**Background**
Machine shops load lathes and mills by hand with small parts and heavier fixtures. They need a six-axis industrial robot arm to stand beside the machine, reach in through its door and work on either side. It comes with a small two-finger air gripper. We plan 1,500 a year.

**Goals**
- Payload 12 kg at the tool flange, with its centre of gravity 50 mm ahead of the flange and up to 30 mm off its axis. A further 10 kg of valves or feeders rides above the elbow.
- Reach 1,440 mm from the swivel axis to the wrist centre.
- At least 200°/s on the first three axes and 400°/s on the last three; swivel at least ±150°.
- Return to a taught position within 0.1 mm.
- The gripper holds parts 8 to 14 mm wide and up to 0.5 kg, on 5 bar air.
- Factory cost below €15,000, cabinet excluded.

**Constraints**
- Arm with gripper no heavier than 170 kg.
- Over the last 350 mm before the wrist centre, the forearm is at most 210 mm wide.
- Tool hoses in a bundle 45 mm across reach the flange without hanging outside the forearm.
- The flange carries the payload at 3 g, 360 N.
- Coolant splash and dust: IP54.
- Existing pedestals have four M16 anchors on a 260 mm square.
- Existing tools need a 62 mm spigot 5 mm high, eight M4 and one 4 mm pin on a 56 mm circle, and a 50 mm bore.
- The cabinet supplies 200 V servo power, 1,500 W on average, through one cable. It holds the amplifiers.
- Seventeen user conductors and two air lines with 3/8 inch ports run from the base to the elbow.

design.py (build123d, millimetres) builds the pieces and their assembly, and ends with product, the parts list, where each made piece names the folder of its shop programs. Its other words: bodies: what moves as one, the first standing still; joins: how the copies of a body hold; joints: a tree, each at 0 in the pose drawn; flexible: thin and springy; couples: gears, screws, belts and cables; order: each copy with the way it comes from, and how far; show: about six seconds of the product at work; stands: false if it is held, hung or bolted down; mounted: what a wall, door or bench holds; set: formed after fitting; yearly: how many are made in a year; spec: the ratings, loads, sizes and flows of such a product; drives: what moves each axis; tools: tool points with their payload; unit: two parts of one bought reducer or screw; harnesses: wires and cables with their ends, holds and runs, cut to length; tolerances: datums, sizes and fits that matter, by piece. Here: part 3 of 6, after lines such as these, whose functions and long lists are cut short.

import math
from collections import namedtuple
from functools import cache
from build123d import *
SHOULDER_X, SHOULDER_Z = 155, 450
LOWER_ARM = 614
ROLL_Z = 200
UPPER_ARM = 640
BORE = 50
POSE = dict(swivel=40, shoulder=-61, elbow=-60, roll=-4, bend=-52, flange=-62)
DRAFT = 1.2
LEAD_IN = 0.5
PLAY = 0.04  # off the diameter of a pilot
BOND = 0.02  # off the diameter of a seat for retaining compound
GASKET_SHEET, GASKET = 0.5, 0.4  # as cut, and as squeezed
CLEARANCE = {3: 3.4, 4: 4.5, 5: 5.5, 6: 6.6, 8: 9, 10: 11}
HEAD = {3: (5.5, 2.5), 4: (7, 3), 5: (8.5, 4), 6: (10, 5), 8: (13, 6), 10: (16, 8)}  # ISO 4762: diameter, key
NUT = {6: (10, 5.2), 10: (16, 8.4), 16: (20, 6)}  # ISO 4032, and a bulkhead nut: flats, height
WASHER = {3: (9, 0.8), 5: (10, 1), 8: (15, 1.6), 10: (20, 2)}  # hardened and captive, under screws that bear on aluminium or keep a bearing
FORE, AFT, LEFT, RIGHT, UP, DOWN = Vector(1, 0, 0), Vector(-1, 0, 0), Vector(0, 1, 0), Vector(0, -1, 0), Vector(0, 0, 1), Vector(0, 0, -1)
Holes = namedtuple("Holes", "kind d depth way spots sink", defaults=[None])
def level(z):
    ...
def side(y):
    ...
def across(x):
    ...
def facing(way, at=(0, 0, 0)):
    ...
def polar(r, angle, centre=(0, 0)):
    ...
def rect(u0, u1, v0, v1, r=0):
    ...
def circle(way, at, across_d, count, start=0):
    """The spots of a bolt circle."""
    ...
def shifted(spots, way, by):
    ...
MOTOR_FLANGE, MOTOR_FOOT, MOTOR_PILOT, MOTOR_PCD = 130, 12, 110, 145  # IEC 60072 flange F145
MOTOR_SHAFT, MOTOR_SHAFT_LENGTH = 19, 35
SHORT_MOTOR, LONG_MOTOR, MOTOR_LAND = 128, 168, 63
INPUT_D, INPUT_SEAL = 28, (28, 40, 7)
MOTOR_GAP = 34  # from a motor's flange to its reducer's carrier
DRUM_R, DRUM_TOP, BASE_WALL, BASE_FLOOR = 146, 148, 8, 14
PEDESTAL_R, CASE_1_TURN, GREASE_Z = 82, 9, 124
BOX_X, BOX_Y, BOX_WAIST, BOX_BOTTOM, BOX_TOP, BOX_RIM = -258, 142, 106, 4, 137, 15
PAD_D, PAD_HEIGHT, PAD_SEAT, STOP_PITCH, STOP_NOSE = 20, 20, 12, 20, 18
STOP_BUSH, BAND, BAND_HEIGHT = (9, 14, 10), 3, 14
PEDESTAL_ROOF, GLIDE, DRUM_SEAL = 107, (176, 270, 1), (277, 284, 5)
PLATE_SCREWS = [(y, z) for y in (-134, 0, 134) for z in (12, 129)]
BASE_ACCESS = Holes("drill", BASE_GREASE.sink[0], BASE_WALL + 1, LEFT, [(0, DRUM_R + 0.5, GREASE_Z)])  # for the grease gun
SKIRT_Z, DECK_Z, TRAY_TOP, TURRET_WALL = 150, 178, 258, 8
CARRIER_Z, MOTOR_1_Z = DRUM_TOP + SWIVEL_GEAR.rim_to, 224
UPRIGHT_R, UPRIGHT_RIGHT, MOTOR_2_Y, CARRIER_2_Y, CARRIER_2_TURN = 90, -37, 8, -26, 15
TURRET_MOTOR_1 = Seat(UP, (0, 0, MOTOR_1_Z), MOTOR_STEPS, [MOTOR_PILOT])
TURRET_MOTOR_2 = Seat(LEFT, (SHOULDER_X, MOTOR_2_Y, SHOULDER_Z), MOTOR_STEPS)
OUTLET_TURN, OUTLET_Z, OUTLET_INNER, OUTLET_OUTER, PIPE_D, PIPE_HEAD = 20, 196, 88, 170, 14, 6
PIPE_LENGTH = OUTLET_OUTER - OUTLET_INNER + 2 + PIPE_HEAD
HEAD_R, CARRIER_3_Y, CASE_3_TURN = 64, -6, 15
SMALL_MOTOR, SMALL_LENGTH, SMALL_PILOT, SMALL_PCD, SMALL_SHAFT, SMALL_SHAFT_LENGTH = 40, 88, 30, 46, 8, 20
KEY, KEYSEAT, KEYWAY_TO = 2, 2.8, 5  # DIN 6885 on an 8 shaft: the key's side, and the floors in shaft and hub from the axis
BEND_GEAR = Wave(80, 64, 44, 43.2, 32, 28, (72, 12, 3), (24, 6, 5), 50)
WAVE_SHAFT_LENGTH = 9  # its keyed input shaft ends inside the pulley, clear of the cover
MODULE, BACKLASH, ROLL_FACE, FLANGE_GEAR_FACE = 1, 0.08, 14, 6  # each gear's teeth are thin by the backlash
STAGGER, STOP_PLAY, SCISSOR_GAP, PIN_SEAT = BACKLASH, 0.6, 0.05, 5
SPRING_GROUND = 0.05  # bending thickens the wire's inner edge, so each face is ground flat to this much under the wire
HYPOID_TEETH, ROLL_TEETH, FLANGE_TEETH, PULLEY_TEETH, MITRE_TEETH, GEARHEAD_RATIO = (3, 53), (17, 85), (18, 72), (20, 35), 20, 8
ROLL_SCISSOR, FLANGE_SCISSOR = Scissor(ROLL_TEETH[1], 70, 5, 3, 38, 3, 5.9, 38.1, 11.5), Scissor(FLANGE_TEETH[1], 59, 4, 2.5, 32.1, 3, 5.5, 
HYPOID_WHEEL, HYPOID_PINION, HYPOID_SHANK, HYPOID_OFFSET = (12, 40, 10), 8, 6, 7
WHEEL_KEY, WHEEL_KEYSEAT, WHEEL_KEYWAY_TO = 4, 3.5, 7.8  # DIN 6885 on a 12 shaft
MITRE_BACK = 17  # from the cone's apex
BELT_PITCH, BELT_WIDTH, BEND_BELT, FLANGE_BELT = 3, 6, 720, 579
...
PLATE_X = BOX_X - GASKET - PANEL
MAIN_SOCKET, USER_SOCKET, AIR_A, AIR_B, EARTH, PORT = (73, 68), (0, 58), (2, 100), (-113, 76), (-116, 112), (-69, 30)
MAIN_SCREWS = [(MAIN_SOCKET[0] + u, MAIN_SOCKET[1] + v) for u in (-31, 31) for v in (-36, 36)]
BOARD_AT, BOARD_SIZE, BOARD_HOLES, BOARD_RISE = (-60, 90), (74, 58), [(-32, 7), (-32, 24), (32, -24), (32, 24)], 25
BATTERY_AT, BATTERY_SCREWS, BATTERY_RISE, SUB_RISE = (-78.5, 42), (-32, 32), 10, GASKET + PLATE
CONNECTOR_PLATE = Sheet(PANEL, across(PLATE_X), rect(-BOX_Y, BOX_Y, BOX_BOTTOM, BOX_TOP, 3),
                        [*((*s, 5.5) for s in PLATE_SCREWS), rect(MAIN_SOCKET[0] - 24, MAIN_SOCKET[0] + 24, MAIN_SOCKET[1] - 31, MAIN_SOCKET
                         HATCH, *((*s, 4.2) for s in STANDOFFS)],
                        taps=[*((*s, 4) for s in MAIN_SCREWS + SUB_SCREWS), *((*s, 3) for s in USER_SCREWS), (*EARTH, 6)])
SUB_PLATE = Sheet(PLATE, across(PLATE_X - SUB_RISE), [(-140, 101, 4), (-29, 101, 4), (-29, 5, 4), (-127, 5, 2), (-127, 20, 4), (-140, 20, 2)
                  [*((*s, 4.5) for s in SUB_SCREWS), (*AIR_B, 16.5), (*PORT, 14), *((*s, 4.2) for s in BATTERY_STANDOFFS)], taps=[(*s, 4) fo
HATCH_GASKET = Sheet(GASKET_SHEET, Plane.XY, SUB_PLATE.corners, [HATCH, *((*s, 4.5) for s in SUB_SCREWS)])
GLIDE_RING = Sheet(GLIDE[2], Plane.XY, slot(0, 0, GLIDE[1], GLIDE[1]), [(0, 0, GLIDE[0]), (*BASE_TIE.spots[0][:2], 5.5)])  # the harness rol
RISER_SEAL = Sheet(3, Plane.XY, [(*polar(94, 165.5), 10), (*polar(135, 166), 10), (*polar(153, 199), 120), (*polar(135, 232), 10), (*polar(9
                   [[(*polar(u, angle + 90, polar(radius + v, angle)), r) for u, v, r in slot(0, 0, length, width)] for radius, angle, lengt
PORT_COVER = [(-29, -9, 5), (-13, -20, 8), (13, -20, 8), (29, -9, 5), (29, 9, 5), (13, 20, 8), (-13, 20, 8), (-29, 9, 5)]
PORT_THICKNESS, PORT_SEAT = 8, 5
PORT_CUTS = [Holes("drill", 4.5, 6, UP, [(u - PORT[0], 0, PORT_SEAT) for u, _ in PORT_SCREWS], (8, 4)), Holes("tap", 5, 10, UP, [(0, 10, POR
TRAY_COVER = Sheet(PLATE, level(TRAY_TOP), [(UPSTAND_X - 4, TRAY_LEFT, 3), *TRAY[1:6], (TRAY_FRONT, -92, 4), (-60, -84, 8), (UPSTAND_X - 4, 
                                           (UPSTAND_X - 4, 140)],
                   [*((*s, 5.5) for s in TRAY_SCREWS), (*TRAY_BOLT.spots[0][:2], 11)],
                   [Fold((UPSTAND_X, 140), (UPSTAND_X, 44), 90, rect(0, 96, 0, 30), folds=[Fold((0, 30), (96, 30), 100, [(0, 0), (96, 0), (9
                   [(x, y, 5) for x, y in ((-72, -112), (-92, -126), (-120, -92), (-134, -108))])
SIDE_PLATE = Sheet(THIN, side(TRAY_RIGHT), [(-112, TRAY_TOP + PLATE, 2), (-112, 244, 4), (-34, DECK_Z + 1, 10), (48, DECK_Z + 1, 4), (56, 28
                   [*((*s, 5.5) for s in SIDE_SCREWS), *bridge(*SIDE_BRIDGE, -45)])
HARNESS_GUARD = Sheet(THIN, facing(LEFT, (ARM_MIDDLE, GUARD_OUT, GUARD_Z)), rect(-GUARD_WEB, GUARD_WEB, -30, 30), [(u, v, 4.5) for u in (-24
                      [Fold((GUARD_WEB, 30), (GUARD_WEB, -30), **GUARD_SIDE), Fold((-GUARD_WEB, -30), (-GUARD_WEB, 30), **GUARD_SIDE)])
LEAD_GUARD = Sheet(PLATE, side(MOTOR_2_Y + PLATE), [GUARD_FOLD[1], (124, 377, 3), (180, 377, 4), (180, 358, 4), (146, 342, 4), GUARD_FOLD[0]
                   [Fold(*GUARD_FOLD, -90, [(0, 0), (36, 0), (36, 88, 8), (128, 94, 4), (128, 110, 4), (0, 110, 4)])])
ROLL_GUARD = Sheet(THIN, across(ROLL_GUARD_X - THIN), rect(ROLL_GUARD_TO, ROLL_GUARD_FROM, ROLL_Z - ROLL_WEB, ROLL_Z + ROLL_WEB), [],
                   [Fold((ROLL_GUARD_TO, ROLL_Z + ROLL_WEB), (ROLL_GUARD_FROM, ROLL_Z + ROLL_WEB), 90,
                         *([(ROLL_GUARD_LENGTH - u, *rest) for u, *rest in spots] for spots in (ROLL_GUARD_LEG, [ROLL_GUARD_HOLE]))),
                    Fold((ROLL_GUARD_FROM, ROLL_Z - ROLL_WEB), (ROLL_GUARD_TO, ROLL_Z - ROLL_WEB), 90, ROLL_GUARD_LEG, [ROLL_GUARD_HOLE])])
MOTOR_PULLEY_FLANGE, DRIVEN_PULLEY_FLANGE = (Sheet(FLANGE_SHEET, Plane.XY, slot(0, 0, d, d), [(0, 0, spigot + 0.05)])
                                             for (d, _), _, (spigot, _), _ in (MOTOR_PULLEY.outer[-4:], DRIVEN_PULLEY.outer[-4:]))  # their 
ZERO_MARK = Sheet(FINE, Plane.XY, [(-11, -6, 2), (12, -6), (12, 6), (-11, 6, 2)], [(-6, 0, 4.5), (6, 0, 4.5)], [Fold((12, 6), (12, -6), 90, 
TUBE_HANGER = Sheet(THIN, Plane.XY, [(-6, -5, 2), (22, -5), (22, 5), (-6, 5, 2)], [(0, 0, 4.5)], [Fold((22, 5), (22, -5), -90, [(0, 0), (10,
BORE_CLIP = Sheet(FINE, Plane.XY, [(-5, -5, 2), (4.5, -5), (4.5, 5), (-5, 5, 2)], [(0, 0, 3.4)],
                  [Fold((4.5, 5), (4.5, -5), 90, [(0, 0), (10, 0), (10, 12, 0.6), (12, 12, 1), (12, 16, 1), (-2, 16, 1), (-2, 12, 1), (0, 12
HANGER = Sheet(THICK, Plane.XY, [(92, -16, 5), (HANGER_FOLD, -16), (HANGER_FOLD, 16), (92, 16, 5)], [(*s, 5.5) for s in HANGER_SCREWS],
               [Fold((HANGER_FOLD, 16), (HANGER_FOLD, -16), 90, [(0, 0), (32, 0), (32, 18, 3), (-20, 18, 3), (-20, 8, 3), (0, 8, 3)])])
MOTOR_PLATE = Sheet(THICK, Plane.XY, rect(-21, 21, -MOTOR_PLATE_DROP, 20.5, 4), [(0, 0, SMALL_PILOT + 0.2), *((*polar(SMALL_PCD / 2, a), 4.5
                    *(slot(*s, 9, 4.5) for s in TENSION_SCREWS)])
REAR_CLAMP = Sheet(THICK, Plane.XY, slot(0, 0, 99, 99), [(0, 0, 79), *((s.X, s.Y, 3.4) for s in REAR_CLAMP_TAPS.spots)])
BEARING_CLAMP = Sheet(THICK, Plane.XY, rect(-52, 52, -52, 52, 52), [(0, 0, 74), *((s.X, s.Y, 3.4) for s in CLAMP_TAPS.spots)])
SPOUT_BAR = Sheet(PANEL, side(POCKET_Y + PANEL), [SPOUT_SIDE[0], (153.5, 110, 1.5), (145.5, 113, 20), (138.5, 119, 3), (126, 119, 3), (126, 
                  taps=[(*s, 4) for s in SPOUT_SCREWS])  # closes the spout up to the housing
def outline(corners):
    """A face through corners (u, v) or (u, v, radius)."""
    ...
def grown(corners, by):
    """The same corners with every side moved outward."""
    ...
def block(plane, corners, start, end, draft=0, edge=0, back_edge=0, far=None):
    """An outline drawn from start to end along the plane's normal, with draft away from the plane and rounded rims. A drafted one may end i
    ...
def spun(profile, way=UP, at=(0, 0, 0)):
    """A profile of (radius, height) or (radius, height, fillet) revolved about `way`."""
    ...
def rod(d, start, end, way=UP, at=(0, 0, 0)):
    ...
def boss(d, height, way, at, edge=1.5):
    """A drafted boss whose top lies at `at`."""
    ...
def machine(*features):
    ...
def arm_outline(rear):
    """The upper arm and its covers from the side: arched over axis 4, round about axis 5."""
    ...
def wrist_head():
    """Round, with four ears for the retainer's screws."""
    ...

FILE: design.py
@cache
def wrist_casting():
    with BuildPart() as wrist:
        add(block(across(WRIST_FRONT), wrist_head(), 0, EAR_REAR - WRIST_FRONT, DRAFT))
        add(spun([(0, 72), (WRIST_R - 1.5, 72), (WRIST_R - 2, WRIST_REAR - 1, 8), (44, WRIST_REAR - 8, 12), (34, 30, 3), (0, 30)], FORE))
        add(block(side(0), [(-CHEEK_R, -CHEEK_R, 42), (68, -CHEEK_R + 4, 8), (68, -24), (80, -24, 4), (80, 24, 4), (68, 24), (68, CHEEK_R - 4, 8), (-CHEEK_R, CHEEK_R, 42)], -27, -CHEEK_Y,
                  edge=2, back_edge=3))  # carries reducer 5
        add(block(side(0), [(BOX_REAR, -25, 8), (68, -25, 6), (68, 25, 6), (BOX_REAR, 25, 8)], -BOX_INNER, -BOX_SIDE, edge=1.5, back_edge=3))  # holds the gears of axis 6
        add(block(side(BROW_TAPS.spots[0][1]), rect(48, 70, 34, 57.5, 3), 0, 36, edge=1))
        add([block(level(CHIN_Z), rect(48, 74, 16, 56, 4), 0, 30, back_edge=2), boss(14, 5, DOWN, RING_INLET.spots[0], 0.5), *(boss(14, 4, port.way, port.spots[0], 0) for port in MITRE_GREASE)])
        add(rod(BORE + 2, 28, WRIST_FRONT + 10, FORE), mode=Mode.SUBTRACT)
    return wrist.part


def make_wrist_body():
    with BuildPart() as wrist:
        add(wrist_casting())
        machine(*WRIST_CUTS)
    return wrist.part


# ================================================================ turned and milled pieces
def stepped(steps, inward):
    """Corners (radius, height) along one side of a turned piece, with a lead-in on every outside corner."""
    corners, start, cut = [], 0, LEAD_IN * inward
    radii = [d / 2 for d, _ in steps]
    for k, (d, end) in enumerate(steps):
        r, before, after = d / 2, radii[k - 1] if k else None, radii[k + 1] if k + 1 < len(steps) else None
        wide = end - start > 1.6
        corners += [(r - cut, start), (r, start + LEAD_IN)] if wide and (before is None or (r - before) * inward > LEAD_IN) else [(r, start)]
        corners += [(r, end - LEAD_IN), (r - cut, end)] if wide and (after is None or (r - after) * inward > LEAD_IN) else [(r, end)]
        start = end
    return corners


def half_section(turned):
    length = turned.outer[-1][1]
    bore = stepped(turned.inner, -1)
    if not bore or turned.inner[-1][1] < length:
        bore = bore[:-2] + [(d / 2, end) for d, end in turned.inner[-1:]] + [(0, bore[-1][1] if bore else 0), (0, length)]
    return Plane.XZ * outline(stepped(turned.outer, 1) + bore[::-1])


def involute_teeth(teeth):
    """The outline of a spur gear of 20 degrees, with a tooth on +x."""
    pitch, alpha = MODULE * teeth / 2, math.radians(20)
    base, root, tip = pitch * math.cos(alpha), pitch - 1.25 * MODULE, pitch + MODULE + 0.1
    foot = max(base, root)

    def half(r):
        a = math.acos(min(base / r, 1))
        return math.degrees((math.pi * MODULE / 2 - BACKLASH) / (2 * pitch) + math.tan(alpha) - alpha - math.tan(a) + a)

    edges = []
    for k in range(teeth):
        angle = 360 * k / teeth
        for hand in (-1, 1):
            edges.append(Edge.make_three_point_arc(*(polar(r, angle + hand * half(r)) for r in (foot, (foot + tip) / 2, tip))))
            if foot > root:
                edges.append(Edge.make_line(polar(root, angle + hand * half(foot)), polar(foot, angle + hand * half(foot))))
        edges.append(Edge.make_line(polar(tip, angle - half(tip)), polar(tip, angle + half(tip))))
        edges.append(Edge.make_line(polar(root, angle + half(foot)), polar(root, angle + 360 / teeth - half(foot))))
    return Face(Wire(edges))


def tooth_gaps(teeth, z):
    return level(z) * Face(Wire.make_circle(gear_tip(teeth)), [involute_teeth(teeth).outer_wire()])


def belt_grooves(teeth, z):
    r = pulley_tip(teeth) / 2
    return [level(z) * (Rot(0, 0, 360 * k / teeth) * outline(slot(r - GROOVE_DEPTH + 1.6, 0, 3.2, GROOVE_WIDTH))) for k in range(teeth)]


def keyseat(z, length, width=KEY, floor=KEYSEAT):
    """The floor of a round-ended keyseat on the +x side of a shaft."""
    return across(floor) * outline(rect(-width / 2, width / 2, z - length / 2, z + length / 2, width / 2))


def keyway(width=KEY, to=KEYWAY_TO):
    return outline(rect(0, to, -width / 2, width / 2))


def make_stop_pin():
    with BuildPart() as pin:
        revolve(half_section(STOP_PIN))
    return pin.part


def make_roll_hub():
    with BuildPart() as hub:
        revolve(half_section(ROLL_HUB))
        extrude(tooth_gaps(ROLL_TEETH[1], 0), ROLL_FACE, dir=UP, mode=Mode.SUBTRACT)
        add(spun(rect(SNAP_RING[0] / 2, SNAP_RING[1] / 2, 0, SNAP_GROOVE), UP, (0, 0, SNAP_X - ROLL_HUB_X)), mode=Mode.SUBTRACT)
        machine(HUB_HOLES, HUB_PIN)
    return hub.part


def make_roll_carrier():
    with BuildPart() as carrier:
        revolve(half_section(ROLL_CARRIER))
        machine(CARRIER_PINION, CARRIER_HOLES, CARRIER_DOWEL, REAR_CLAMP_TAPS)
    return carrier.part


def make_roll_shaft():
    with BuildPart() as shaft:
        revolve(half_section(ROLL_SHAFT))
        machine(*ROLL_SHAFT_CUTS)
    return shaft.part


def make_bore_liner():
    with BuildPart() as liner:
        revolve(half_section(LINER))
        machine(*LINER_CUTS)
    return liner.part


def make_roll_pinion():
    """The ends of its teeth are drawn square, not pointed to turn the loose ring back as they enter"""
    start, end = ROLL_PINION.outer[3][1], ROLL_PINION.outer[6][1]
    with BuildPart() as pinion:
        revolve(half_section(ROLL_PINION))
        extrude(tooth_gaps(ROLL_TEETH[0], start), end - start, dir=UP, mode=Mode.SUBTRACT)
        extrude(keyseat(WHEEL_KEY_AT, WHEEL_KEY_LENGTH, WHEEL_KEY, WHEEL_KEYSEAT), WHEEL_KEY, dir=FORE, mode=Mode.SUBTRACT)
    return pinion.part


def stagger(g):
    """The angle by which each ring of a scissor gear stands off the middle of the pinion's gaps."""
    return math.degrees(2 * STAGGER / (MODULE * g.teeth))


def scissor_holes(g):
    """The loose ring's own pin, and the stop for the fixed one; each lies under a tooth."""
    return [Holes("drill", g.pin, g.width + 1, UP, [(*polar(g.pin_r, 360 * g.apart / g.teeth), g.width)]), Holes("drill", g.pin + STOP_PLAY, g.width + 1, UP, [(g.pin_r, 0, g.width)])]


def loose_ring(turned, g):
    with BuildPart() as ring:
        revolve(half_section(turned))
        extrude(tooth_gaps(g.teeth, 0), g.width, dir=UP, mode=Mode.SUBTRACT)
        machine(*scissor_holes(g))
    return ring.part


def make_roll_wheel():
    return loose_ring(ROLL_WHEEL, ROLL_SCISSOR)


def make_scissor_ring():
    return loose_ring(SCISSOR_RING, FLANGE_SCISSOR)


def spring_arc(g):
    """Where the C-spring starts and how far it wraps, spread over both pins."""
    half_pin = math.degrees(math.asin(g.pin / 2 / g.pin_r))
    start = 360 * g.apart / g.teeth - 2 * stagger(g) + half_pin
    return start, 360 - half_pin - start


def c_spring(g):
    start, wrap = spring_arc(g)
    with BuildPart() as spring:
        with BuildSketch(Plane.XZ.rotated((0, 0, start))):
            with Locations((g.spring_r, g.wire / 2)):
                Rectangle(g.wire, g.wire - 2 * SPRING_GROUND)
        revolve(revolution_arc=wrap)
    return spring.part


def make_roll_spring():
    return c_spring(ROLL_SCISSOR)


def make_flange_spring():
    return c_spring(FLANGE_SCISSOR)


def make_spool():
    with BuildPart() as spool:
        revolve(half_section(SPOOL))
        extrude(level(SPOOL_LENGTH) * outline(LEAD_SLOT), SPOOL_FLANGE, dir=DOWN, mode=Mode.SUBTRACT)
        machine(*SPOOL_HOLES, SPOOL_TIE)
    return spool.part


def make_distance_ring():
    with BuildPart() as ring:
        revolve(half_section(DISTANCE_RING))
    return ring.part


def make_trunnion():
    with BuildPart() as trunnion:
        revolve(half_section(TRUNNION))
        machine(*TRUNNION_CUTS)
    return trunnion.part


def make_cross_shaft():
    with BuildPart() as shaft:
        revolve(half_section(CROSS_SHAFT))
        extrude([keyseat(z, KEY_LENGTH) for z in CROSS_KEYS], KEY, dir=FORE, mode=Mode.SUBTRACT)
    return shaft.part


def toothed_pulley(turned, teeth, tap):
    start, end = next((a[1], b[1]) for a, b in zip(turned.outer, turned.outer[1:]) if b[0] == pulley_tip(teeth))
    with BuildPart() as pulley:
        revolve(half_section(turned))
        extrude(belt_grooves(teeth, start), end - start, dir=UP, mode=Mode.SUBTRACT)
        extrude(keyway(), turned.outer[-1][1], dir=UP, mode=Mode.SUBTRACT)
        machine(tap)
    return pulley.part


def make_motor_pulley():
    return toothed_pulley(MOTOR_PULLEY, PULLEY_TEETH[0], MOTOR_PULLEY_TAP)


def make_driven_pulley():
    return toothed_pulley(DRIVEN_PULLEY, PULLEY_TEETH[1], DRIVEN_PULLEY_TAP)


def make_flange_pinion():
    with BuildPart() as pinion:
        revolve(half_section(FLANGE_PINION))
        extrude(tooth_gaps(FLANGE_TEETH[0], 0), FLANGE_PINION_FACE, dir=UP, mode=Mode.SUBTRACT)
        extrude(keyway(), FLANGE_PINION_FACE, dir=UP, mode=Mode.SUBTRACT)
    return pinion.part


def make_ring_gear():
    with BuildPart() as gear:
        revolve(half_section(RING_GEAR))
        extrude(tooth_gaps(FLANGE_TEETH[1], 0), FLANGE_GEAR_FACE, dir=UP, mode=Mode.SUBTRACT)
    return gear.part


def make_tool_flange():
    with BuildPart() as flange:
        revolve(half_section(TOOL_FLANGE))
        machine(TOOL_TAPS, TOOL_PIN, CLAMP_TAPS, COLLAR_PIN, FLANGE_WITNESS)
    return flange.part


def make_flange_retainer():
    d, width, depth = RETAINER_GROOVE
    with BuildPart() as retainer:
        extrude(across(RETAINER_REAR) * outline(wrist_head()), RETAINER_FRONT - RETAINER_REAR, dir=FORE)
        add(spun(rect((d - width) / 2, (d + width) / 2, RETAINER_FRONT - depth, RETAINER_FRONT), FORE), mode=Mode.SUBTRACT)
        machine(RETAINER_SEAT, RETAINER_HOLES, RETAINER_WITNESS)
    return retainer.part


def make_pinion_bridge():
    with BuildPart() as piece:
        extrude(across(CHAMBER_X) * outline(BRIDGE), BRIDGE_FRONT - CHAMBER_X, dir=FORE)
        extrude(across(CHAMBER_X) * outline(rect(-WRIST_R, 0, -BRIDGE_SPAN / 2, BRIDGE_SPAN / 2)), BRIDGE_X - CHAMBER_X, dir=FORE, mode=Mode.SUBTRACT)
        machine(*BRIDGE_CUTS)
    return piece.part


def make_gripper_adapter():
    with BuildPart() as adapter:
        revolve(half_section(ADAPTER))
        machine(*ADAPTER_CUTS)
    return adapter.part


def make_finger():
    with BuildPart() as finger:
        extrude(across(-FINGER_WIDTH / 2) * outline(FINGER), FINGER_WIDTH, dir=FORE)
        machine(FINGER_HOLES)
    return finger.part


def stop(corners):
    with BuildPart() as piece:
        extrude(outline(corners), PAD_HEIGHT, dir=UP)
        machine(STOP_HOLES, *STOP_BUSH_SEATS)
    return piece.part


def make_stop_block():
    return stop(STOP_BLOCK)


def make_rear_stop():
    return stop(REAR_STOP)


def band(corners):
    """A rubber buffer that is stretched round a stop"""
    with BuildPart() as piece:
        extrude(outline(grown(corners, BAND)), BAND_HEIGHT, dir=UP)
        extrude(outline(grown(corners, -0.1)), BAND_HEIGHT, dir=UP, mode=Mode.SUBTRACT)
    return piece.part


def make_stop_band():
    return band(STOP_BLOCK)


def make_rear_band():
    return band(REAR_STOP)


def make_port_cover():
    with BuildPart() as cover:
        extrude(outline(PORT_COVER), PORT_THICKNESS, dir=UP)
        machine(*PORT_CUTS)
    return cover.part


def make_encoder_board():
    with BuildPart() as board:
        with BuildSketch():
            Rectangle(*BOARD_SIZE)
            with Locations(*BOARD_HOLES):
                Circle(1.6, mode=Mode.SUBTRACT)
        extrude(amount=1.6)
    return board.part


# ================================================================ sheet pieces
def hole_wire(hole):
    return outline(hole).outer_wire() if isinstance(hole, list) else Wire.make_circle(hole[2] / 2, Plane((hole[0], hole[1], 0)))


def fold_frame(fold):
    return Plane(origin=Vector(fold.start), x_dir=Vector(fold.end) - Vector(fold.start), z_dir=UP).location


def add_panel(place, t, corners, holes, folds):
    extrude(place * Face(outline(corners).outer_wire(), [hole_wire(h) for h in holes]), t, dir=Plane(place).z_dir)
    for fold in folds:
        edge, height = place * fold_frame(fold), 2 * t if fold.angle > 0 else -t
        hinge = Axis((0, 0, height), FORE if fold.angle > 0 else AFT).located(edge)
        revolve(edge * (Plane.XZ * outline(rect(0, math.dist(fold.start, fold.end), 0, t))), hinge, abs(fold.angle))
        add_panel(edge * Pos(0, 0, height) * Rot(fold.angle, 0, 0) * Pos(0, 0, -height), t, fold.corners, fold.holes, fold.folds)


def folded(sheet):
    with BuildPart() as piece:
        add_panel(sheet.plane.location, sheet.thickness, sheet.corners, [*sheet.holes, *sheet.taps], sheet.folds)
    return piece.part


def make_connector_plate():
    return folded(CONNECTOR_PLATE)


def make_sub_plate():
    return folded(SUB_PLATE)


def make_tray_cover():
    return folded(TRAY_COVER)


def make_side_plate():
    return folded(SIDE_PLATE)


def make_harness_guard():
    return folded(HARNESS_GUARD)


def make_lead_guard():
    return folded(LEAD_GUARD)


def make_roll_motor_guard():
    return folded(ROLL_GUARD)


def make_zero_mark():
    return folded(ZERO_MARK)


def make_tube_hanger():
    return folded(TUBE_HANGER)


def make_bore_clip():
    return folded(BORE_CLIP)


def make_harness_hanger():
    return folded(HANGER)


def make_motor_plate():
    return folded(MOTOR_PLATE)


def make_bearing_clamp():
    return folded(BEARING_CLAMP)


def make_rear_clamp():
    return folded(REAR_CLAMP)


def make_hatch_gasket():
    return folded(HATCH_GASKET)


def make_glide_ring():
    return folded(GLIDE_RING)


def make_motor_pulley_flange():
    return folded(MOTOR_PULLEY_FLANGE)


def make_driven_pulley_flange():
    return folded(DRIVEN_PULLEY_FLANGE)


def reel_facing(bore):
    """Self-adhesive, and slit so that it winds into the drum"""
    with BuildPart() as washer:
        with BuildSketch():
            Circle(REEL_R - REEL_CORNER)
            Circle(bore / 2, mode=Mode.SUBTRACT)
            Rectangle(REEL_R, 2, align=(Align.MIN, Align.CENTER), mode=Mode.SUBTRACT)
        extrude(amount=REEL_WASHER)
    return washer.part


def make_reel_washer():
    return reel_facing(SPOOL_D + 2)


def make_reel_ring():
    return reel_facing(ROLL_FRONT.steps[1][0])


def reel_wall(width):
    return Plane.XZ * outline(rect(REEL_R - REEL_LINER, REEL_R, 0, width))


def make_reel_liner():
    with BuildPart() as liner:
        revolve(reel_wall(LINER_WIDTH), Axis.Z, LINER_WRAP)
    return liner.part


def make_reel_shell():
    """The wires enter through its notch."""
    with BuildPart() as shell:
        revolve(reel_wall(LINER_WIDTH), Axis.Z, SHELL_WRAP)
        revolve(reel_wall(NOTCH_WIDTH), Axis.Z, NOTCH_WRAP, mode=Mode.SUBTRACT)
    return shell.part


def make_riser_seal():
    return folded(RISER_SEAL)


def make_spout_bar():
    return folded(SPOUT_BAR)


def gasket(corners, width, screws, thread=4, apron=None, apron_screws=()):
    """Lies flat, as cut"""
    with BuildPart() as piece:
        with BuildSketch():
            add(outline(corners))
            if apron:
                add(outline(apron))
            add(outline(grown(corners, -width)), mode=Mode.SUBTRACT)
            with Locations(*screws):
                Circle(6.5)
            with Locations(*screws, *apron_screws):
                Circle(CLEARANCE[thread] / 2, mode=Mode.SUBTRACT)
        extrude(amount=GASKET_SHEET, dir=UP)
    return piece.part


def make_left_gasket():
    return gasket(arm_outline(LEFT_REAR), COVER_WALL, LEFT_SCREWS)


def make_right_gasket():
    return gasket(arm_outline(RIGHT_REAR), COVER_WALL, RIGHT_SCREWS)


def make_pocket_gasket():
    return gasket(POCKET, 6, POCKET_SCREWS, apron=SPOUT_SIDE, apron_screws=SPOUT_SCREWS)


def make_plate_gasket():
    return gasket(CONNECTOR_PLATE.corners, BOX_RIM, PLATE_SCREWS, 5)


# ================================================================ bought parts
@cache
def make_screw(d, length):
    """ISO 4762."""
    head, key = HEAD[d]
    with BuildPart() as screw:
        add(spun([(0, -length), (0.38 * d, -length), (d / 2, 0.12 * d - length), (d / 2, 0), (head / 2, 0), (head / 2, 0.9 * d), (head / 2 - 0.09 * d, d), (0, d)]))
        with BuildSketch(level(d)):
            RegularPolygon(key / 2, 6, major_radius=False)
        extrude(amount=-0.55 * d, mode=Mode.SUBTRACT)
    return screw.part


@cache
def make_washer_screw(d, length):
    """With a captive washer, which stands on z = 0."""
    with BuildPart() as screw:
        add([Pos(0, 0, WASHER[d][1]) * make_screw(d, length), rod(WASHER[d][0], 0, WASHER[d][1])])
    return screw.part

@cache
def make_set_screw(d, length):
    """ISO 4026."""
    with BuildPart() as screw:
        add(spun([(0, -length), (0.38 * d, -length), (d / 2, 0.12 * d - length), (d / 2, 0), (0, 0)]))
        with BuildSketch():
            RegularPolygon(d / 4, 6, major_radius=False)
        extrude(amount=-0.39 * length, mode=Mode.SUBTRACT)
    return screw.part


def revolved(*profile):
    with BuildPart() as piece:
        revolve(Plane.XZ * outline(profile))
    return piece.part


def make_bush(bore, d, length):
    return revolved(*rect(bore / 2, d / 2, 0, length))


def make_inner_ring(bore, d, width):
    """With the row of balls or rollers as a ridge, on the larger sizes."""
    r = bore / 2 + 0.16 * (d - bore)
    row = [(r, 0.25 * width), (r + 0.25 * width, width / 2), (r, 0.75 * width)] if d > 30 else []
    return revolved((bore / 2, 0), (r, 0), *row, (r, width), (bore / 2, width))


def make_outer_ring(bore, d, width):
    r = bore / 2 + 0.16 * (d - bore) + 0.05
    race = [(r + 2, width), (r + 2, 0.85 * width), (r, 0.75 * width), (r + 0.25 * width, width / 2), (r, 0.25 * width), (r + 2, 0.15 * width), (r + 2, 0)] if d > 30 else [(r + 0.15, width), (r + 0.15, 0)]
    return revolved((d / 2, 0), (d / 2, width), *race)


def make_lip_seal(bore, d, width):
    """Its rubber jacket is 0.2 over the seat's size, and its lip 0.4 under the shaft's."""
    r, wall = bore / 2, min(width / 4, (d - bore) / 8)
    return revolved((d / 2 + 0.1, 0), (d / 2 + 0.1, width), (r + wall / 2, width), (r + 0.1, width / 2), (r - 0.2, wall), (r + wall, wall), (r + 1.5 * wall, width - wall), (d / 2 - wall, width - wall), (d / 2 - wall, 0))


def make_o_ring(bore, cord):
    with BuildPart() as ring:
        Torus((bore + cord) / 2, cord / 2)
    return ring.part


def make_drum_seal():
    """Its lip bears on the turret's skirt."""
    (bore, d, width), lip = DRUM_SEAL, DRUM_SEAL[2] + SKIRT_Z - DRUM_TOP + 0.2
    return revolved((bore / 2, 0), (d / 2 + 0.1, 0), (d / 2 + 0.1, width - 1), (bore / 2 + 1.8, width - 1), (d / 2 + 2, lip), (d / 2 + 0.5, lip), (bore / 2, width - 1))


def make_end_cap(d, width):
    """Its rubber jacket is 0.2 over the seat's size."""
    return revolved((0, 0), (d / 2 + 0.1, 0), (d / 2 + 0.1, width), (d / 2 - 1.4, width), (d / 2 - 1.4, 1.5), (0, 1.5))


def make_key(length, width=KEY, floor=KEYSEAT):
    """DIN 6885 A, as it lies on its shaft."""
    with BuildPart() as key:
        extrude(keyseat(0, length, width, floor), width, dir=FORE)
    return key.part


def bolt_circle(bolts, d, start, end, turn=0):
    return [rod(d, start, end, UP, spot) for spot in circle(UP, (0, 0, 0), *bolts[:2], turn)]


def fins(start, end):
    return [Rot(0, 0, angle) * block(level(0), [(54, -2.4), (63, -1.3), (63, 1.3), (54, 2.4)], start, end) for angle in range(0, 360, 10) if abs(angle % 90 - 45) > 10]


def make_motor_stator(length):
    brake = length - 66
    with BuildPart() as stator:
        add(block(level(0), rect(-MOTOR_FLANGE / 2, MOTOR_FLANGE / 2, -MOTOR_FLANGE / 2, MOTOR_FLANGE / 2, 16), 0, MOTOR_FOOT, edge=1.5))
        add([rod(MOTOR_PILOT - PLAY, -3.5, 0), rod(112, MOTOR_FOOT, brake)])
        add([Rot(0, 0, quarter + a) * block(level(0), rect(54, 62, -1.6, 1.6), MOTOR_FOOT, brake - 8) for quarter in range(0, 360, 90) for a in (24, 32, 58, 66)])
        add(block(across(0), rect(-17, 17, 26, 58, 4), 50, 70, edge=2))  # power socket
        add([rod(66, 14, brake), rod(25.1, -4, 14), *bolt_circle((MOTOR_PCD, 4), 9, 0, MOTOR_FOOT, 45)], mode=Mode.SUBTRACT)
    return stator.part


def make_motor_rotor(length):
    brake, r = length - 66, MOTOR_SHAFT / 2 - 0.01
    with BuildPart() as rotor:
        add(spun([(0, -MOTOR_SHAFT_LENGTH), (r - 1, -MOTOR_SHAFT_LENGTH), (r, 1 - MOTOR_SHAFT_LENGTH), (r, -7), (12.5, -7), (12.5, 14.1), (32.5, 14.1), (32.5, brake - 0.1), (10, brake - 0.1), (10, brake + 34),
                  (0, brake + 34)]))
        add(block(level(0), rect(0, 12, -3, 3), 3 - MOTOR_SHAFT_LENGTH, -10))  # DIN 6885 key
        add(rod(5, -MOTOR_SHAFT_LENGTH, 16 - MOTOR_SHAFT_LENGTH), mode=Mode.SUBTRACT)
    return rotor.part


def make_motor_brake():
    with BuildPart() as brake:
        add(spun([(10.05, 0), (56, 0), (56, 28, 3), (10.05, 28)]))
        add([*fins(0, 23), *bolt_circle((112, 4), 13, 0, 20, 45)])
        add([Pos(spot) * make_screw(5, 6) for spot in circle(UP, (0, 0, 20), 114, 4, 45)])
    return brake.part


def make_motor_encoder():
    with BuildPart() as encoder:
        add(spun([(0, 0), (47, 0), (46, 16, 3), (0, 16)]))
        add(Solid.make_loft([(level(z) * outline([(*polar(r, a), 2) for a in range(0, 360, 60)])).outer_wire() for z, r in ((16, 42), (38, 27))], ruled=True))
        add(block(level(0), rect(8, 60, -21, 21, 3), 10, 38, edge=1.5))  # encoder socket
        add(bolt_circle((96, 4), 11, 0, 8, 45))
        add([Pos(spot) * make_screw(4, 6) for spot in circle(UP, (0, 0, 8), 99, 4, 45)])
        add(rod(44, 0, 8), mode=Mode.SUBTRACT)
    return encoder.part


def make_elbow_plug(d):
    """Stands on z = 0; its cable leaves along +x."""
    with BuildPart() as plug:
        add(block(level(0), rect(-d / 2, d / 2, -d / 2, d / 2, 3), 0, d, edge=2))
        add(rod(d - 4, 0, d, FORE, (0, 0, d / 2)))
    return plug.part


NEEDLES, NEEDLE_D, THROW, DISC_THICKNESS, CARRIER_FLANGE = 40, 5, 1, 7, 20
CORD, CARRIER_RING = 2, 45  # O-rings, in grooves 2.8 wide and 1.6 deep
CRANKS = (56, 3)


def sun_d(g):
    """The pitch circle of the input gear that gives the reducer its ratio."""
    return CRANKS[0] / (1 + (g.ratio - 1) / NEEDLES)


def make_cycloid_case(g, tapped=False):
    """The tapped kind has a pressed guard over its spur gears."""
    end, r, disc_end = g.length - 10, g.carrier / 2, CARRIER_FLANGE + 2 * DISC_THICKNESS + 1
    groove = g.rim_to + 5
    with BuildPart() as case:
        add(spun([(r + 0.1, 4), (g.body / 2 - PLAY / 2, 4), (g.body / 2 - PLAY / 2, g.rim_from), (g.rim / 2, g.rim_from), (g.rim / 2, g.rim_to), (g.body / 2 - PLAY / 2, g.rim_to), (g.body / 2 - PLAY / 2, end - 1),
                  (g.body / 2 - 1, end), (r + 0.1, end), (r + 0.1, disc_end), (r - 3, disc_end), (r - 3, CARRIER_FLANGE), (r + 0.1, CARRIER_FLANGE)]))
        add(bolt_circle((g.carrier - 6, NEEDLES), NEEDLE_D, CARRIER_FLANGE + 0.5, disc_end - 0.5))
        if tapped:
            add(spun([(66, end), (66, end + 0.8), (53, end + 0.8), (53, end + 11), (6, end + 11), (6, end + 10.2), (52.2, end + 10.2), (52.2, end)]))
        add(spun(rect(g.body / 2 - 1.6, g.body / 2, groove - 1.4, groove + 1.4)), mode=Mode.SUBTRACT)
        add(bolt_circle(g.case_bolts, g.case_bolts[2] if tapped else CLEARANCE[g.case_bolts[2]], g.rim_from, g.rim_to), mode=Mode.SUBTRACT)
    return case.part


def make_cycloid_disc(g):
    r, lobes, rim = g.carrier / 2 - 3, NEEDLES - 1, []
    for k in range(8 * lobes):
        t = 2 * math.pi * k / (8 * lobes)
        normal = Vector(r * math.cos(t) - THROW * NEEDLES * math.cos(NEEDLES * t), r * math.sin(t) - THROW * NEEDLES * math.sin(NEEDLES * t)).normalized()
        rim.append(Vector(r * math.cos(t) - THROW * math.cos(NEEDLES * t), r * math.sin(t) - THROW * math.sin(NEEDLES * t)) - normal * (NEEDLE_D / 2 + 0.15))
    arcs = [Edge.make_three_point_arc(*(rim[(k + j) % len(rim)] for j in (-2, 0, 2))) for k in range(0, len(rim), 4)]
    with BuildPart() as disc:
        extrude(Face(Wire(arcs)), DISC_THICKNESS, dir=UP)
        add([rod(INPUT_D + 3, 0, DISC_THICKNESS), *bolt_circle((0.6 * g.carrier, 6), 0.18 * g.carrier, 0, DISC_THICKNESS)], mode=Mode.SUBTRACT)
    return disc.part


def make_main_bearing(g):
    return make_bush(g.carrier - 13.9, g.carrier + 0.2, 8)


def make_cycloid_carrier(g):
    r = g.carrier / 2
    with BuildPart() as carrier:
        add(spun([(15, 0), (r - 0.5, 0), (r - PLAY / 2, 0.5), (r - PLAY / 2, CARRIER_FLANGE - 8.05), (r - 7, CARRIER_FLANGE - 8.05), (r - 7, CARRIER_FLANGE), (15, CARRIER_FLANGE)]))
        add([*bolt_circle(g.carrier_bolts, g.carrier_bolts[2], 0, 17), spun(rect(CARRIER_RING / 2, CARRIER_RING / 2 + 2.8, 0, 1.6))], mode=Mode.SUBTRACT)
    return carrier.part


def make_cycloid_planets(g):
    """The far half of the carrier, with three posts, and three crankshafts with their spur gears"""
    r, start, end = g.carrier / 2, CARRIER_FLANGE + 2 * DISC_THICKNESS + 1, g.length - 10
    with BuildPart() as planets:
        add(spun([(15, start), (r - 7, start), (r - 7, start + 8.05), (r - PLAY / 2, start + 8.05), (r - PLAY / 2, end), (15, end)]))
        add(bolt_circle((0.6 * g.carrier, 6), 0.18 * g.carrier - 2 * THROW - 0.1, CARRIER_FLANGE, start))
        add([*bolt_circle(CRANKS, 14, end, end + 1), *bolt_circle(CRANKS, CRANKS[0] - sun_d(g) - 0.2, end + 1, end + 9)])
    return planets.part


def gear_end(g):
    """How far below the motor's flange the spur gears end."""
    return MOTOR_GAP + g.length - 1


def make_input_gear(g):
    """In the motor's frame. Its teeth, among the three spur gears, are drawn as their pitch cylinder"""
    end = gear_end(g)
    with BuildPart() as gear:
        add(spun([(0, -7), (INPUT_D / 2, -7), (INPUT_D / 2, 18 - end), (sun_d(g) / 2, 10 - end), (sun_d(g) / 2, -end), (0, -end)]))
        add([rod(MOTOR_SHAFT, 0, -MOTOR_SHAFT_LENGTH - 1), rod(5.5, 0, -end), block(level(0), rect(0, 12.3, -3, 3), 0, -MOTOR_SHAFT_LENGTH)], mode=Mode.SUBTRACT)
    return gear.part


RACE_Z, WAVE_HUB = 8, 14
# Grease enters the cup through its hub, passes a ring of holes in the wave generator, and leaves by a vent over the teeth, beside the pulley
WAVE_HOLES, BEND_VENT = (24, 4, 4), (21.5, 0, BEND_GEAR.length)


def make_wave_spline(g):
    """Circular spline, outer race and input cover of a strain-wave unit."""
    r, body = g.output / 2 + 0.05, g.body / 2 - PLAY / 2
    with BuildPart() as spline:
        add(spun([(r, 3), (body - 0.5, 3), (body, 3.5), (body, g.rim_from), (g.rim / 2, g.rim_from), (g.rim / 2, g.length), (5.05, g.length), (5.05, g.rim_from), (r, g.rim_from),
                  (r, RACE_Z + 2.5), (r + 2.5, RACE_Z), (r, RACE_Z - 2.5)]))
        add([*bolt_circle(g.case_bolts, CLEARANCE[g.case_bolts[2]], 0, g.length), rod(4, -4, 0, UP, BEND_VENT)], mode=Mode.SUBTRACT)
    return spline.part


def make_wave_output(g):
    """The thin cup of the flexspline on the inner race, which is tapped from the output side."""
    r, cup = g.output / 2 - PLAY / 2, g.teeth / 2
    with BuildPart() as output:
        add(spun([(3, 0), (r, 0), (r, RACE_Z - 2.5), (r + 2.5, RACE_Z), (r, RACE_Z + 2.5), (r, WAVE_HUB), (cup, WAVE_HUB), (cup, g.rim_from - 1), (cup - 0.9, g.rim_from - 1), (cup - 0.9, WAVE_HUB), (3, WAVE_HUB)]))
        add(bolt_circle(g.output_bolts, g.output_bolts[2], 0, 9), mode=Mode.SUBTRACT)
    return output.part


def make_bend_wave():
    g, seat = BEND_GEAR, LEFT_FLOOR + DRIVEN_RISE - BEND_OUTPUT_Y
    plug, end, tip = g.teeth / 2 - 0.95, g.rim_from - 2, seat + WAVE_SHAFT_LENGTH
    with BuildPart() as wave:
        add(spun([(0, end - 7), (plug, end - 7), (plug, end), (5, end), (5, seat), (SMALL_SHAFT / 2, seat), (SMALL_SHAFT / 2, tip), (0, tip)]))
        extrude(keyseat((seat + tip) / 2, KEY_LENGTH), KEY, dir=FORE)
        add(bolt_circle(WAVE_HOLES, WAVE_HOLES[2], 0, end), mode=Mode.SUBTRACT)
    return wave.part


SOCKET_FACE = 21


def small_frame():
    half, cut = SMALL_MOTOR / 2, 12.5
    return [(i * u, i * v) if k else (-i * v, i * u) for i in (1, -1) for k in (1, 0) for u, v in ((half, cut - 2), (cut, cut), (cut - 2, half))]


def make_small_stator(sealed=False):
    """The sealed kind has a seat for a shaft seal, both sockets on its frame, and plain holes where the other is tapped."""
    half = SMALL_MOTOR / 2
    with BuildPart() as stator:
        add([block(level(0), rect(-half, half, -half, half, 3), 0, 5), block(level(0), small_frame(), 5, 48), rod(SMALL_PILOT - PLAY, -2.5, 0)])
        add([rod(20, 6, 48), rod(SMALL_SHAFT + 0.1, -3, 6), *bolt_circle((SMALL_PCD, 2), 4.5, 0, 5, 45), *bolt_circle((SMALL_PCD, 2), 4.5 if sealed else 4, 0, 5, 135)], mode=Mode.SUBTRACT)
        if sealed:
            add(block(level(0), rect(18, SOCKET_FACE, -10, 10, 1), 16, 48))
            add([rod(MOTOR_SEAL[0] + 0.1, -3, 6), rod(MOTOR_SEAL[1], -3, MOTOR_SEAL[2] - 2.5)], mode=Mode.SUBTRACT)
    return stator.part


SERVO_PLUG = (22, 18, 13)


def make_servo_plug():
    """Flat and screwed down; stands on z = 0, and its cable leaves along +x."""
    length, width, height = SERVO_PLUG
    with BuildPart() as plug:
        add(block(level(0), rect(-length / 2, length / 2, -width / 2, width / 2, 3), 0, height, edge=2))
        add(rod(9, 0, length / 2 + 2, FORE, (0, 0, height / 2)))
    return plug.part


def make_small_rotor():
    r = SMALL_SHAFT / 2
    with BuildPart() as rotor:
        add(spun([(0, -SMALL_SHAFT_LENGTH), (r, -SMALL_SHAFT_LENGTH), (r, 6.1), (9.7, 6.1), (9.7, 47.9), (r, 47.9), (r, 72), (0, 72)]))
        extrude(keyseat(-11.5, 14), KEY, dir=FORE)
    return rotor.part


def make_roll_rotor():
    """Its nose is bored and slotted for the keyed tail of the hypoid pinion, which slides in it."""
    nose, bore, r = MOTOR_SEAL[0] / 2, HYPOID_SHANK / 2, SMALL_SHAFT / 2
    with BuildPart() as rotor:
        add(spun([(0, 8), (bore, 8), (bore, -4.5), (nose, -4.5), (nose, 6.1), (9.7, 6.1), (9.7, 47.9), (r, 47.9), (r, 72), (0, 72)]))
        extrude(level(-4.5) * keyway(to=bore + 1), 12, dir=UP, mode=Mode.SUBTRACT)
    return rotor.part


def make_hypoid_pinion():
    """In the motor's frame, with its DIN 6885 key. Pinion and wheel are drawn to their pitch surfaces"""
    r, journal, tail = HYPOID_PINION / 2, THRUST_BEARING[0] / 2, (HYPOID_SHANK - PLAY) / 2
    collar, thread_end = THRUST_Z - 2, THRUST_END + LOCK_NUT[2]
    with BuildPart() as pinion:
        add(spun([(0, collar - 9), (r, collar - 9), (r, collar), (7, collar), (7, THRUST_Z), (journal, THRUST_Z), (journal, thread_end), (tail, thread_end), (tail, 7), (0, 7)]))
        extrude(keyseat(1, KEY_LENGTH, floor=1.8), KEY, dir=FORE)
    return pinion.part


def make_lock_nut():
    """DIN 981 KM 0."""
    bore, d, height = LOCK_NUT
    with BuildPart() as nut:
        with BuildSketch():
            Circle(d / 2)
            Circle(bore / 2, mode=Mode.SUBTRACT)
            with PolarLocations(d / 2, 4):
                Rectangle(4, 3, mode=Mode.SUBTRACT)
        extrude(amount=height)
        add(spun([(6.75, 0), (d / 2, 0), (d / 2, 1.3)]), mode=Mode.SUBTRACT)
    return nut.part


def make_hypoid_wheel():
    bore, d, width = HYPOID_WHEEL
    with BuildPart() as wheel:
        add(spun([(bore / 2, 0.5), (12, 0.5), (13, 0.1), (d / 2, 0.1), (d / 2, 5), (11, 6), (11, width), (bore / 2, width)]))
        extrude(keyway(WHEEL_KEY, WHEEL_KEYWAY_TO), width, dir=UP, mode=Mode.SUBTRACT)
    return wheel.part


def make_small_brake(sockets=True):
    with BuildPart() as brake:
        add(block(level(0), small_frame(), 48, 70))
        if sockets:
            add(block(level(0), rect(18, SOCKET_FACE, -10, 10, 1), 48, 70))
        add(rod(SMALL_SHAFT + 0.1, 48, 70), mode=Mode.SUBTRACT)
    return brake.part


def make_small_encoder():
    with BuildPart() as encoder:
        add(block(level(0), grown(small_frame(), -1.5), 70, SMALL_LENGTH))
        add([block(level(0), rect(-18.5, 18.5, -18.5, 18.5, 4), 70, 76), *(Pos(spot) * make_screw(3, 5) for spot in circle(UP, (0, 0, 76), 42, 2, 45))])
        add(bolt_circle((SMALL_PCD + 4, 2), 14, 70, 76, 135), mode=Mode.SUBTRACT)  # the key for the flange's screws passes here
        add(rod(20, 70, 74), mode=Mode.SUBTRACT)
    return encoder.part


def make_mitre_gear():
    """The cone's apex is the origin; the hub lies toward +z."""
    r = MODULE * MITRE_TEETH / 2
    tooth = [(r - 1.7, -0.88), (r, -0.7), (r + 1.35, -0.26), (r + 1.35, 0.26), (r, 0.7), (r - 1.7, 0.88)]
    rim = [polar(math.hypot(u, v), 360 * k / MITRE_TEETH + math.degrees(math.atan2(v, u))) for k in range(MITRE_TEETH) for u, v in tooth]
    with BuildPart() as gear:
        loft([level(z) * outline([(u * z / r, v * z / r) for u, v in rim]) for z in (6, 12)], ruled=True)
        add(spun([(0, 7.6), (6.4, 7.6), (7.6, 6.4), (10.65, 9.35), (8.5, 11.5), (0, 11.5)]), mode=Mode.INTERSECT)
        add(spun([(0, 11), (8, 11), (8, MITRE_BACK - 0.5), (4.9, MITRE_BACK - 0.5), (4.9, MITRE_BACK), (0, MITRE_BACK)]))
        add([rod(SMALL_SHAFT, 0, MITRE_BACK), rod(3, 0, 9, FORE, (0, 0, 14))], mode=Mode.SUBTRACT)
        extrude(keyway(), MITRE_BACK, dir=UP, mode=Mode.SUBTRACT)
    return gear.part


def make_gearhead_case():
    """The three parts of the gearhead are drawn along z from the wrist centre."""
    with BuildPart() as case:
        add([rod(GEARHEAD_D - 0.1, GEARHEAD_REAR, GEARHEAD_FRONT), rod(GEARHEAD_SPIGOT - PLAY / 2, GEARHEAD_FRONT, CHAMBER_X - 1)])
        add([rod(10.1, GEARHEAD_REAR, CHAMBER_X), rod(18, GEARHEAD_REAR + 8, GEARHEAD_FRONT - 5), *bolt_circle((GEARHEAD_PCD, 2), 3, GEARHEAD_FRONT - 8, GEARHEAD_FRONT, 90)], mode=Mode.SUBTRACT)
    return case.part


def make_gearhead_input():
    with BuildPart() as shaft:
        add(spun([(0, 8), (SMALL_SHAFT / 2, 8), (SMALL_SHAFT / 2, MITRE_BACK), (5, MITRE_BACK), (5, GEARHEAD_REAR + 8.05), (7, GEARHEAD_REAR + 8.05), (7, 33), (1.5, 33), (1.5, 43), (0, 43)]))
        extrude(keyseat(12.5, KEY_LENGTH), KEY, dir=FORE)
    return shaft.part


def make_gearhead_output():
    seat, tip, carrier = (SMALL_SHAFT - BOND) / 2, NEEDLE_BUSH[0] / 2, GEARHEAD_FRONT - 5.05
    with BuildPart() as shaft:
        add(spun([(1.6, 33.1), (8.9, 33.1), (8.9, carrier), (5, carrier), (5, WRIST_GEAR_X), (seat, WRIST_GEAR_X), (seat, WRIST_GEAR_END), (tip, WRIST_GEAR_END), (tip, BRIDGE_FRONT), (0, BRIDGE_FRONT),
                  (0, 43.1), (1.6, 43.1)]))
        extrude(keyseat(WRIST_GEAR_X + FLANGE_PINION_FACE / 2, KEY_LENGTH), KEY, dir=FORE)
    return shaft.part


def make_belt(motor_x):
    """Seen from the side, about axis 5, without its teeth"""
    centre = Vector(motor_x - UPPER_ARM, WRIST_MOTOR_Z)
    small, large = (pulley_tip(teeth) / 2 for teeth in PULLEY_TEETH)
    heading, wrap = math.degrees(math.atan2(centre.Y, centre.X)), math.degrees(math.acos((large - small) / centre.length))

    def loop(back):
        near = [polar(large + back, heading + a) for a in (wrap, 180, -wrap)]
        far = [polar(small + back, heading + a, tuple(centre)) for a in (-wrap, 0, wrap)]
        return Wire([Edge.make_three_point_arc(*near), Edge.make_line(near[2], far[0]), Edge.make_three_point_arc(*far), Edge.make_line(far[2], near[0])])

    with BuildPart() as belt:
        extrude(Face(loop(1.2), [loop(0.01)]), BELT_WIDTH, dir=UP)
    return belt.part


def hexagon(flats_apart):
    return [polar(flats_apart / math.sqrt(3), a) for a in range(0, 360, 60)]


def make_main_socket():
    with BuildPart() as socket:
        add([block(level(0), rect(-35, 35, -40, 40, 4), 0, 4), block(level(0), rect(-26, 26, -32, 32, 5), 4, 26), block(level(0), rect(-23, 23, -30, 30, 3), -12, 0)])
        add([rod(4.5, 0, 4, UP, (u - MAIN_SOCKET[0], v - MAIN_SOCKET[1], 0)) for u, v in MAIN_SCREWS], mode=Mode.SUBTRACT)
    return socket.part


def make_main_plug():
    """Hood, latch and gland; +y is down."""
    with BuildPart() as plug:
        loft([level(z) * outline(rect(-u, u, -v, v, r)) for z, u, v, r in ((26, 26, 32, 5), (62, 26, 32, 6), (88, 21, 22, 16))], ruled=True)
        add([rod(38, 88, 100), block(level(0), hexagon(40), 100, 116), rod(34, 116, 121)])
        add(block(level(28), [(-33, 4), (-33, -42, 5), (33, -42, 5), (33, 4), (26, 4), (26, -36), (-26, -36), (-26, 4)], 0, 16))  # latch
    return plug.part


def make_user_socket():
    with BuildPart() as socket:
        add([block(level(0), rect(-19, 19, -19, 19, 4), 0, 3), rod(29, 3, 9), rod(USER_CUTOUT - 1, -12, 0)])
        add(bolt_circle((USER_PCD, 4), 3.4, 0, 3, 45), mode=Mode.SUBTRACT)
    return socket.part


def make_user_cap():
    with BuildPart() as cap:
        add(spun([(0, 9), (16.5, 9), (16.5, 27, 4), (0, 27)]))
        add(bolt_circle((34.5, 16), 3.5, 9, 22), mode=Mode.SUBTRACT)
    return cap.part


def make_air_inlet(shank=20):
    """Rc 3/8 bulkhead socket with its plug."""
    with BuildPart() as inlet:
        add([block(level(0), hexagon(22), 0, 18), rod(21, 18, 22), rod(15, 22, 25), rod(16, -shank, 0)])
        add([block(level(0), hexagon(8), 19, 25), rod(8, -shank, 12)], mode=Mode.SUBTRACT)
    return inlet.part


def make_nut(d):
    flats_apart, height = NUT[d]
    with BuildPart() as nut:
        extrude(Face(outline(hexagon(flats_apart)).outer_wire(), [Wire.make_circle(d / 2)]), height, dir=UP)
    return nut.part


def make_air_outlet():
    return make_air_inlet(24)


def make_earth_post():
    with BuildPart() as post:
        add([block(level(0), hexagon(14), 0, 5), rod(11, 5, 14), rod(6, -16, 0)])
        add(rod(5, 6, 14), mode=Mode.SUBTRACT)
    return post.part


TIE_REACH, TIE_HEIGHT = 14, 8


def make_tie_mount():
    with BuildPart() as mount:
        add([block(level(0), rect(-7, 22, -7, 7, 3), 0, 3), block(level(0), rect(7, 21, -5, 5, 1), 3, TIE_HEIGHT)])
        add([rod(5.5, 0, 3), block(level(0), rect(TIE_REACH - 4, TIE_REACH + 4, -8, 8), 3, 6)], mode=Mode.SUBTRACT)
    return mount.part


def make_grease_nipple():
    """DIN 71412 A, M6."""
    with BuildPart() as nipple:
        add([rod(6, -5.5, 0), block(level(0), hexagon(7), 0, 3), spun([(0, 3), (2.4, 3), (2.4, 4.5), (3.25, 6, 1), (2, 8), (0, 8)])])
        add(rod(2, -5.5, 7), mode=Mode.SUBTRACT)  # up to its check ball
    return nipple.part


def make_grease_pipe():
    with BuildPart() as pipe:
        add([rod(10, -10, 0), rod(PIPE_D, 0, PIPE_LENGTH), block(level(PIPE_LENGTH), hexagon(17), -PIPE_HEAD, 0)])
        add([rod(6, -10, PIPE_LENGTH), rod(10, PIPE_LENGTH - 11, PIPE_LENGTH)], mode=Mode.SUBTRACT)
    return pipe.part


def make_snap_ring():
    with BuildPart() as ring:
        revolve(Plane.XZ * outline(rect(SNAP_RING[0] / 2, SNAP_RING[1] / 2, 0, SNAP_RING[2])), Axis.Z, 350)
    return ring.part


def make_hole_plug():
    r = BASE_ACCESS.d / 2
    return revolved((0, -BASE_WALL - 2), (r - 0.5, -BASE_WALL - 2), (r + 0.6, -BASE_WALL - 0.4), (r + 0.1, -BASE_WALL - 0.4), (r + 0.1, 0), (r + 2, 0), (r + 1.5, 1), (0, 1))


def make_grommet():
    """Its membrane, which closes round the cables, is left open"""
    return revolved((7, -12), (LEAD_HOLE.d / 2 + 0.1, -12), (LEAD_HOLE.d / 2 + 0.1, 0), (14, 0), (13, 4, 2), (7, 4, 1))


def make_spout_bush():
    with BuildPart() as bush:
        add(block(across(0), [(-22.1, 0), (22.1, 0), (21.3, 47.2), (-21.3, 47.2)], 1, 17))
        add(rod(SLEEVE, 0, 18, FORE, (0, 0, SPOUT_RISE)), mode=Mode.SUBTRACT)
    return bush.part


def make_gripper_body():
    """Along z from its mounting face; the jaws slide along y."""
    thickness, width, length = GRIPPER_BODY
    with BuildPart() as body:
        add([block(level(0), rect(-thickness / 2, thickness / 2, -width / 2, width / 2, 2), 0, length), block(level(0), rect(-9, 9, -25, 25), length, GRIPPER_RAIL)])
        for hand in (-1, 1):
            span = sorted(hand * y for y in (JAW_OFFSET - JAW_STROKE - 6, JAW_OFFSET + 6))
            add([block(level(0), rect(-7.05, 7.05, *span), length + 1, length + 4.1), block(level(0), rect(-5.05, 5.05, *span), length + 4, GRIPPER_RAIL)], mode=Mode.SUBTRACT)
        add([*bolt_circle((GRIPPER_BOLTS, 2), 4, 0, 9, 90), *(rod(3.4, -20, 20, FORE, (0, y, z)) for y in (-9, 9) for z in (27, 37))], mode=Mode.SUBTRACT)
    return body.part


def make_gripper_jaw():
    length = GRIPPER_BODY[2]
    with BuildPart() as jaw:
        add([block(level(0), rect(-7, 7, JAW_OFFSET - 6, JAW_OFFSET + 6), length + 1.05, length + 4.05), block(level(0), rect(-5, 5, JAW_OFFSET - 4, JAW_OFFSET + 4), length + 4, 69)])
        add([rod(3, 0, 20, LEFT, (0, 0, z)) for _, _, z in FINGER_HOLES.spots], mode=Mode.SUBTRACT)
    return jaw.part


def make_supply_cable():
    """The first stretch of the cable from the cabinet."""
    with BuildPart() as cable:
        revolve(Face(Wire.make_circle(12, level(121))), Axis((0, 120, 121), AFT), 48)
    return cable.part


def make_battery_pack():
    with BuildPart() as pack:
        add([block(level(0), rect(-35.5, 35.5, -6, 6, 3), 0, 1.6), block(level(0), rect(-28, 28, -9, 9, 5), 0, 17, edge=4)])
        add([rod(3.4, 0, 2, UP, (u, 0, 0)) for u in BATTERY_SCREWS], mode=Mode.SUBTRACT)
    return pack.part


def make_dowel(d, length):
    return revolved((0, 0), (0.4 * d, 0), (d / 2, 0.1 * d), (d / 2, length - 0.1 * d), (0.4 * d, length), (0, length))


# ================================================================ places
BASE = Rot(0, 0, 90)
TURRET = BASE * Rot(0, 0, POSE["swivel"])
LOWER = TURRET * Pos(SHOULDER_X, 0, SHOULDER_Z) * Rot(0, POSE["shoulder"], 0)
ELBOW = LOWER * Pos(0, 0, LOWER_ARM) * Rot(0, -POSE["elbow"], 0)
UPPER = ELBOW * Pos(0, 0, ROLL_Z) * Rot(POSE["roll"], 0, 0)
WRIST = UPPER * Pos(UPPER_ARM, 0, 0) * Rot(0, -POSE["bend"], 0)
TOOL = WRIST * Rot(POSE["flange"], 0, 0)


def on(way, at):
    return facing(way, at).location


def over(frame, holes, rise=0):
    return [frame * on(holes.way, spot) for spot in shifted(holes.spots, holes.way, rise)]


def each(piece, places):
    return [place * piece for place in places]


def rear(spot, rise=0):
    return BASE * on(AFT, (PLATE_X - rise, *spot))


def inside(spot, rise=0):
    return BASE * on(FORE, (PLATE_X + rise, *spot))


def barrel_axis(x, way=FORE):
    return ELBOW * on(way, (x, 0, ROLL_Z))


def roll_axis(x):
    return UPPER * on(FORE, (x, 0, 0))


def bend_axis(way, y):
    return UPPER * on(way, (UPPER_ARM, y, 0))


def tool_axis(x):
    return TOOL * on(FORE, (x, 0, 0))


def between(frame, holes, first=0):
    a, b = (Vector(spot) for spot in holes.spots[first:first + 2])
    return frame * Plane(origin=(a + b) / 2, x_dir=b - a, z_dir=holes.way).location


def loose(place, g):
    return place * Rot(0, 0, -2 * stagger(g))


def loose_pin(place, g, z):
    return place * Pos(*scissor_holes(g)[0].spots[0][:2], z)


def point(frame, x=0, y=0, z=0):
    return [round(v, 4) for v in (frame * Pos(x, y, z)).position]


def heading(frame, way=UP):
    return [round(v, 6) for v in (frame * Pos(Vector(way).normalized())).position - frame.position]


SWIVEL_UNIT = BASE * Rot(0, 0, CASE_1_TURN) * on(DOWN, (0, 0, CARRIER_Z))
SHOULDER_UNIT = LOWER * on(RIGHT, (0, CARRIER_2_Y, 0))
ELBOW_UNIT = LOWER * on(RIGHT, (0, CARRIER_3_Y, LOWER_ARM)) * Rot(0, 0, CASE_3_TURN)
SWIVEL_CARRIER = TURRET * on(DOWN, (0, 0, CARRIER_Z))
SHOULDER_CARRIER = TURRET * on(RIGHT, (SHOULDER_X, CARRIER_2_Y, SHOULDER_Z)) * Rot(0, 0, CARRIER_2_TURN)
ELBOW_CARRIER = ELBOW * on(RIGHT, (0, CARRIER_3_Y, 0)) * Rot(0, 0, 90)
BEND_UNIT = bend_axis(LEFT, BEND_OUTPUT_Y)
DISCS = [Rot(0, 0, 180 * k) * Pos(THROW, 0, CARRIER_FLANGE + 0.05 + k * (DISC_THICKNESS + 0.9)) for k in (0, 1)]
MAIN_BEARINGS = [Pos(0, 0, CARRIER_FLANGE - 8), Pos(0, 0, CARRIER_FLANGE + 2 * DISC_THICKNESS + 1)]
MOTOR_1 = TURRET * on(UP, TURRET_MOTOR_1.at) * Rot(0, 0, 90)
MOTOR_2 = TURRET * on(LEFT, TURRET_MOTOR_2.at) * Rot(0, 0, 180)
MOTOR_3 = ELBOW * on(LEFT, ELBOW_MOTOR.at)
MOTOR_4 = ELBOW * on(RIGHT, CAP_MOTOR.at) * Rot(0, 0, -90)
MOTOR_5 = UPPER * on(RIGHT, (MOTOR_5_X, LEFT_FLOOR, WRIST_MOTOR_Z))
MOTOR_6 = UPPER * on(LEFT, (MOTOR_6_X, RIGHT_FLOOR, WRIST_MOTOR_Z)) * Rot(0, 0, 180)
POWER_PLUG, ENCODER_PLUG, FITTING = 20, 16, 11
POWER_PLUGS = [motor * on(FORE, (70, 0, 42)) * Rot(0, 0, turn) for motor, turn in ((MOTOR_1, 180), (MOTOR_2, 180), (MOTOR_3, 90))]
ENCODER_PLUGS = [motor * on(FORE, (60, 0, length - 14)) * Rot(0, 0, 180) for motor, length in ((MOTOR_1, SHORT_MOTOR), (MOTOR_2, LONG_MOTOR), (MOTOR_3, SHORT_MOTOR))]
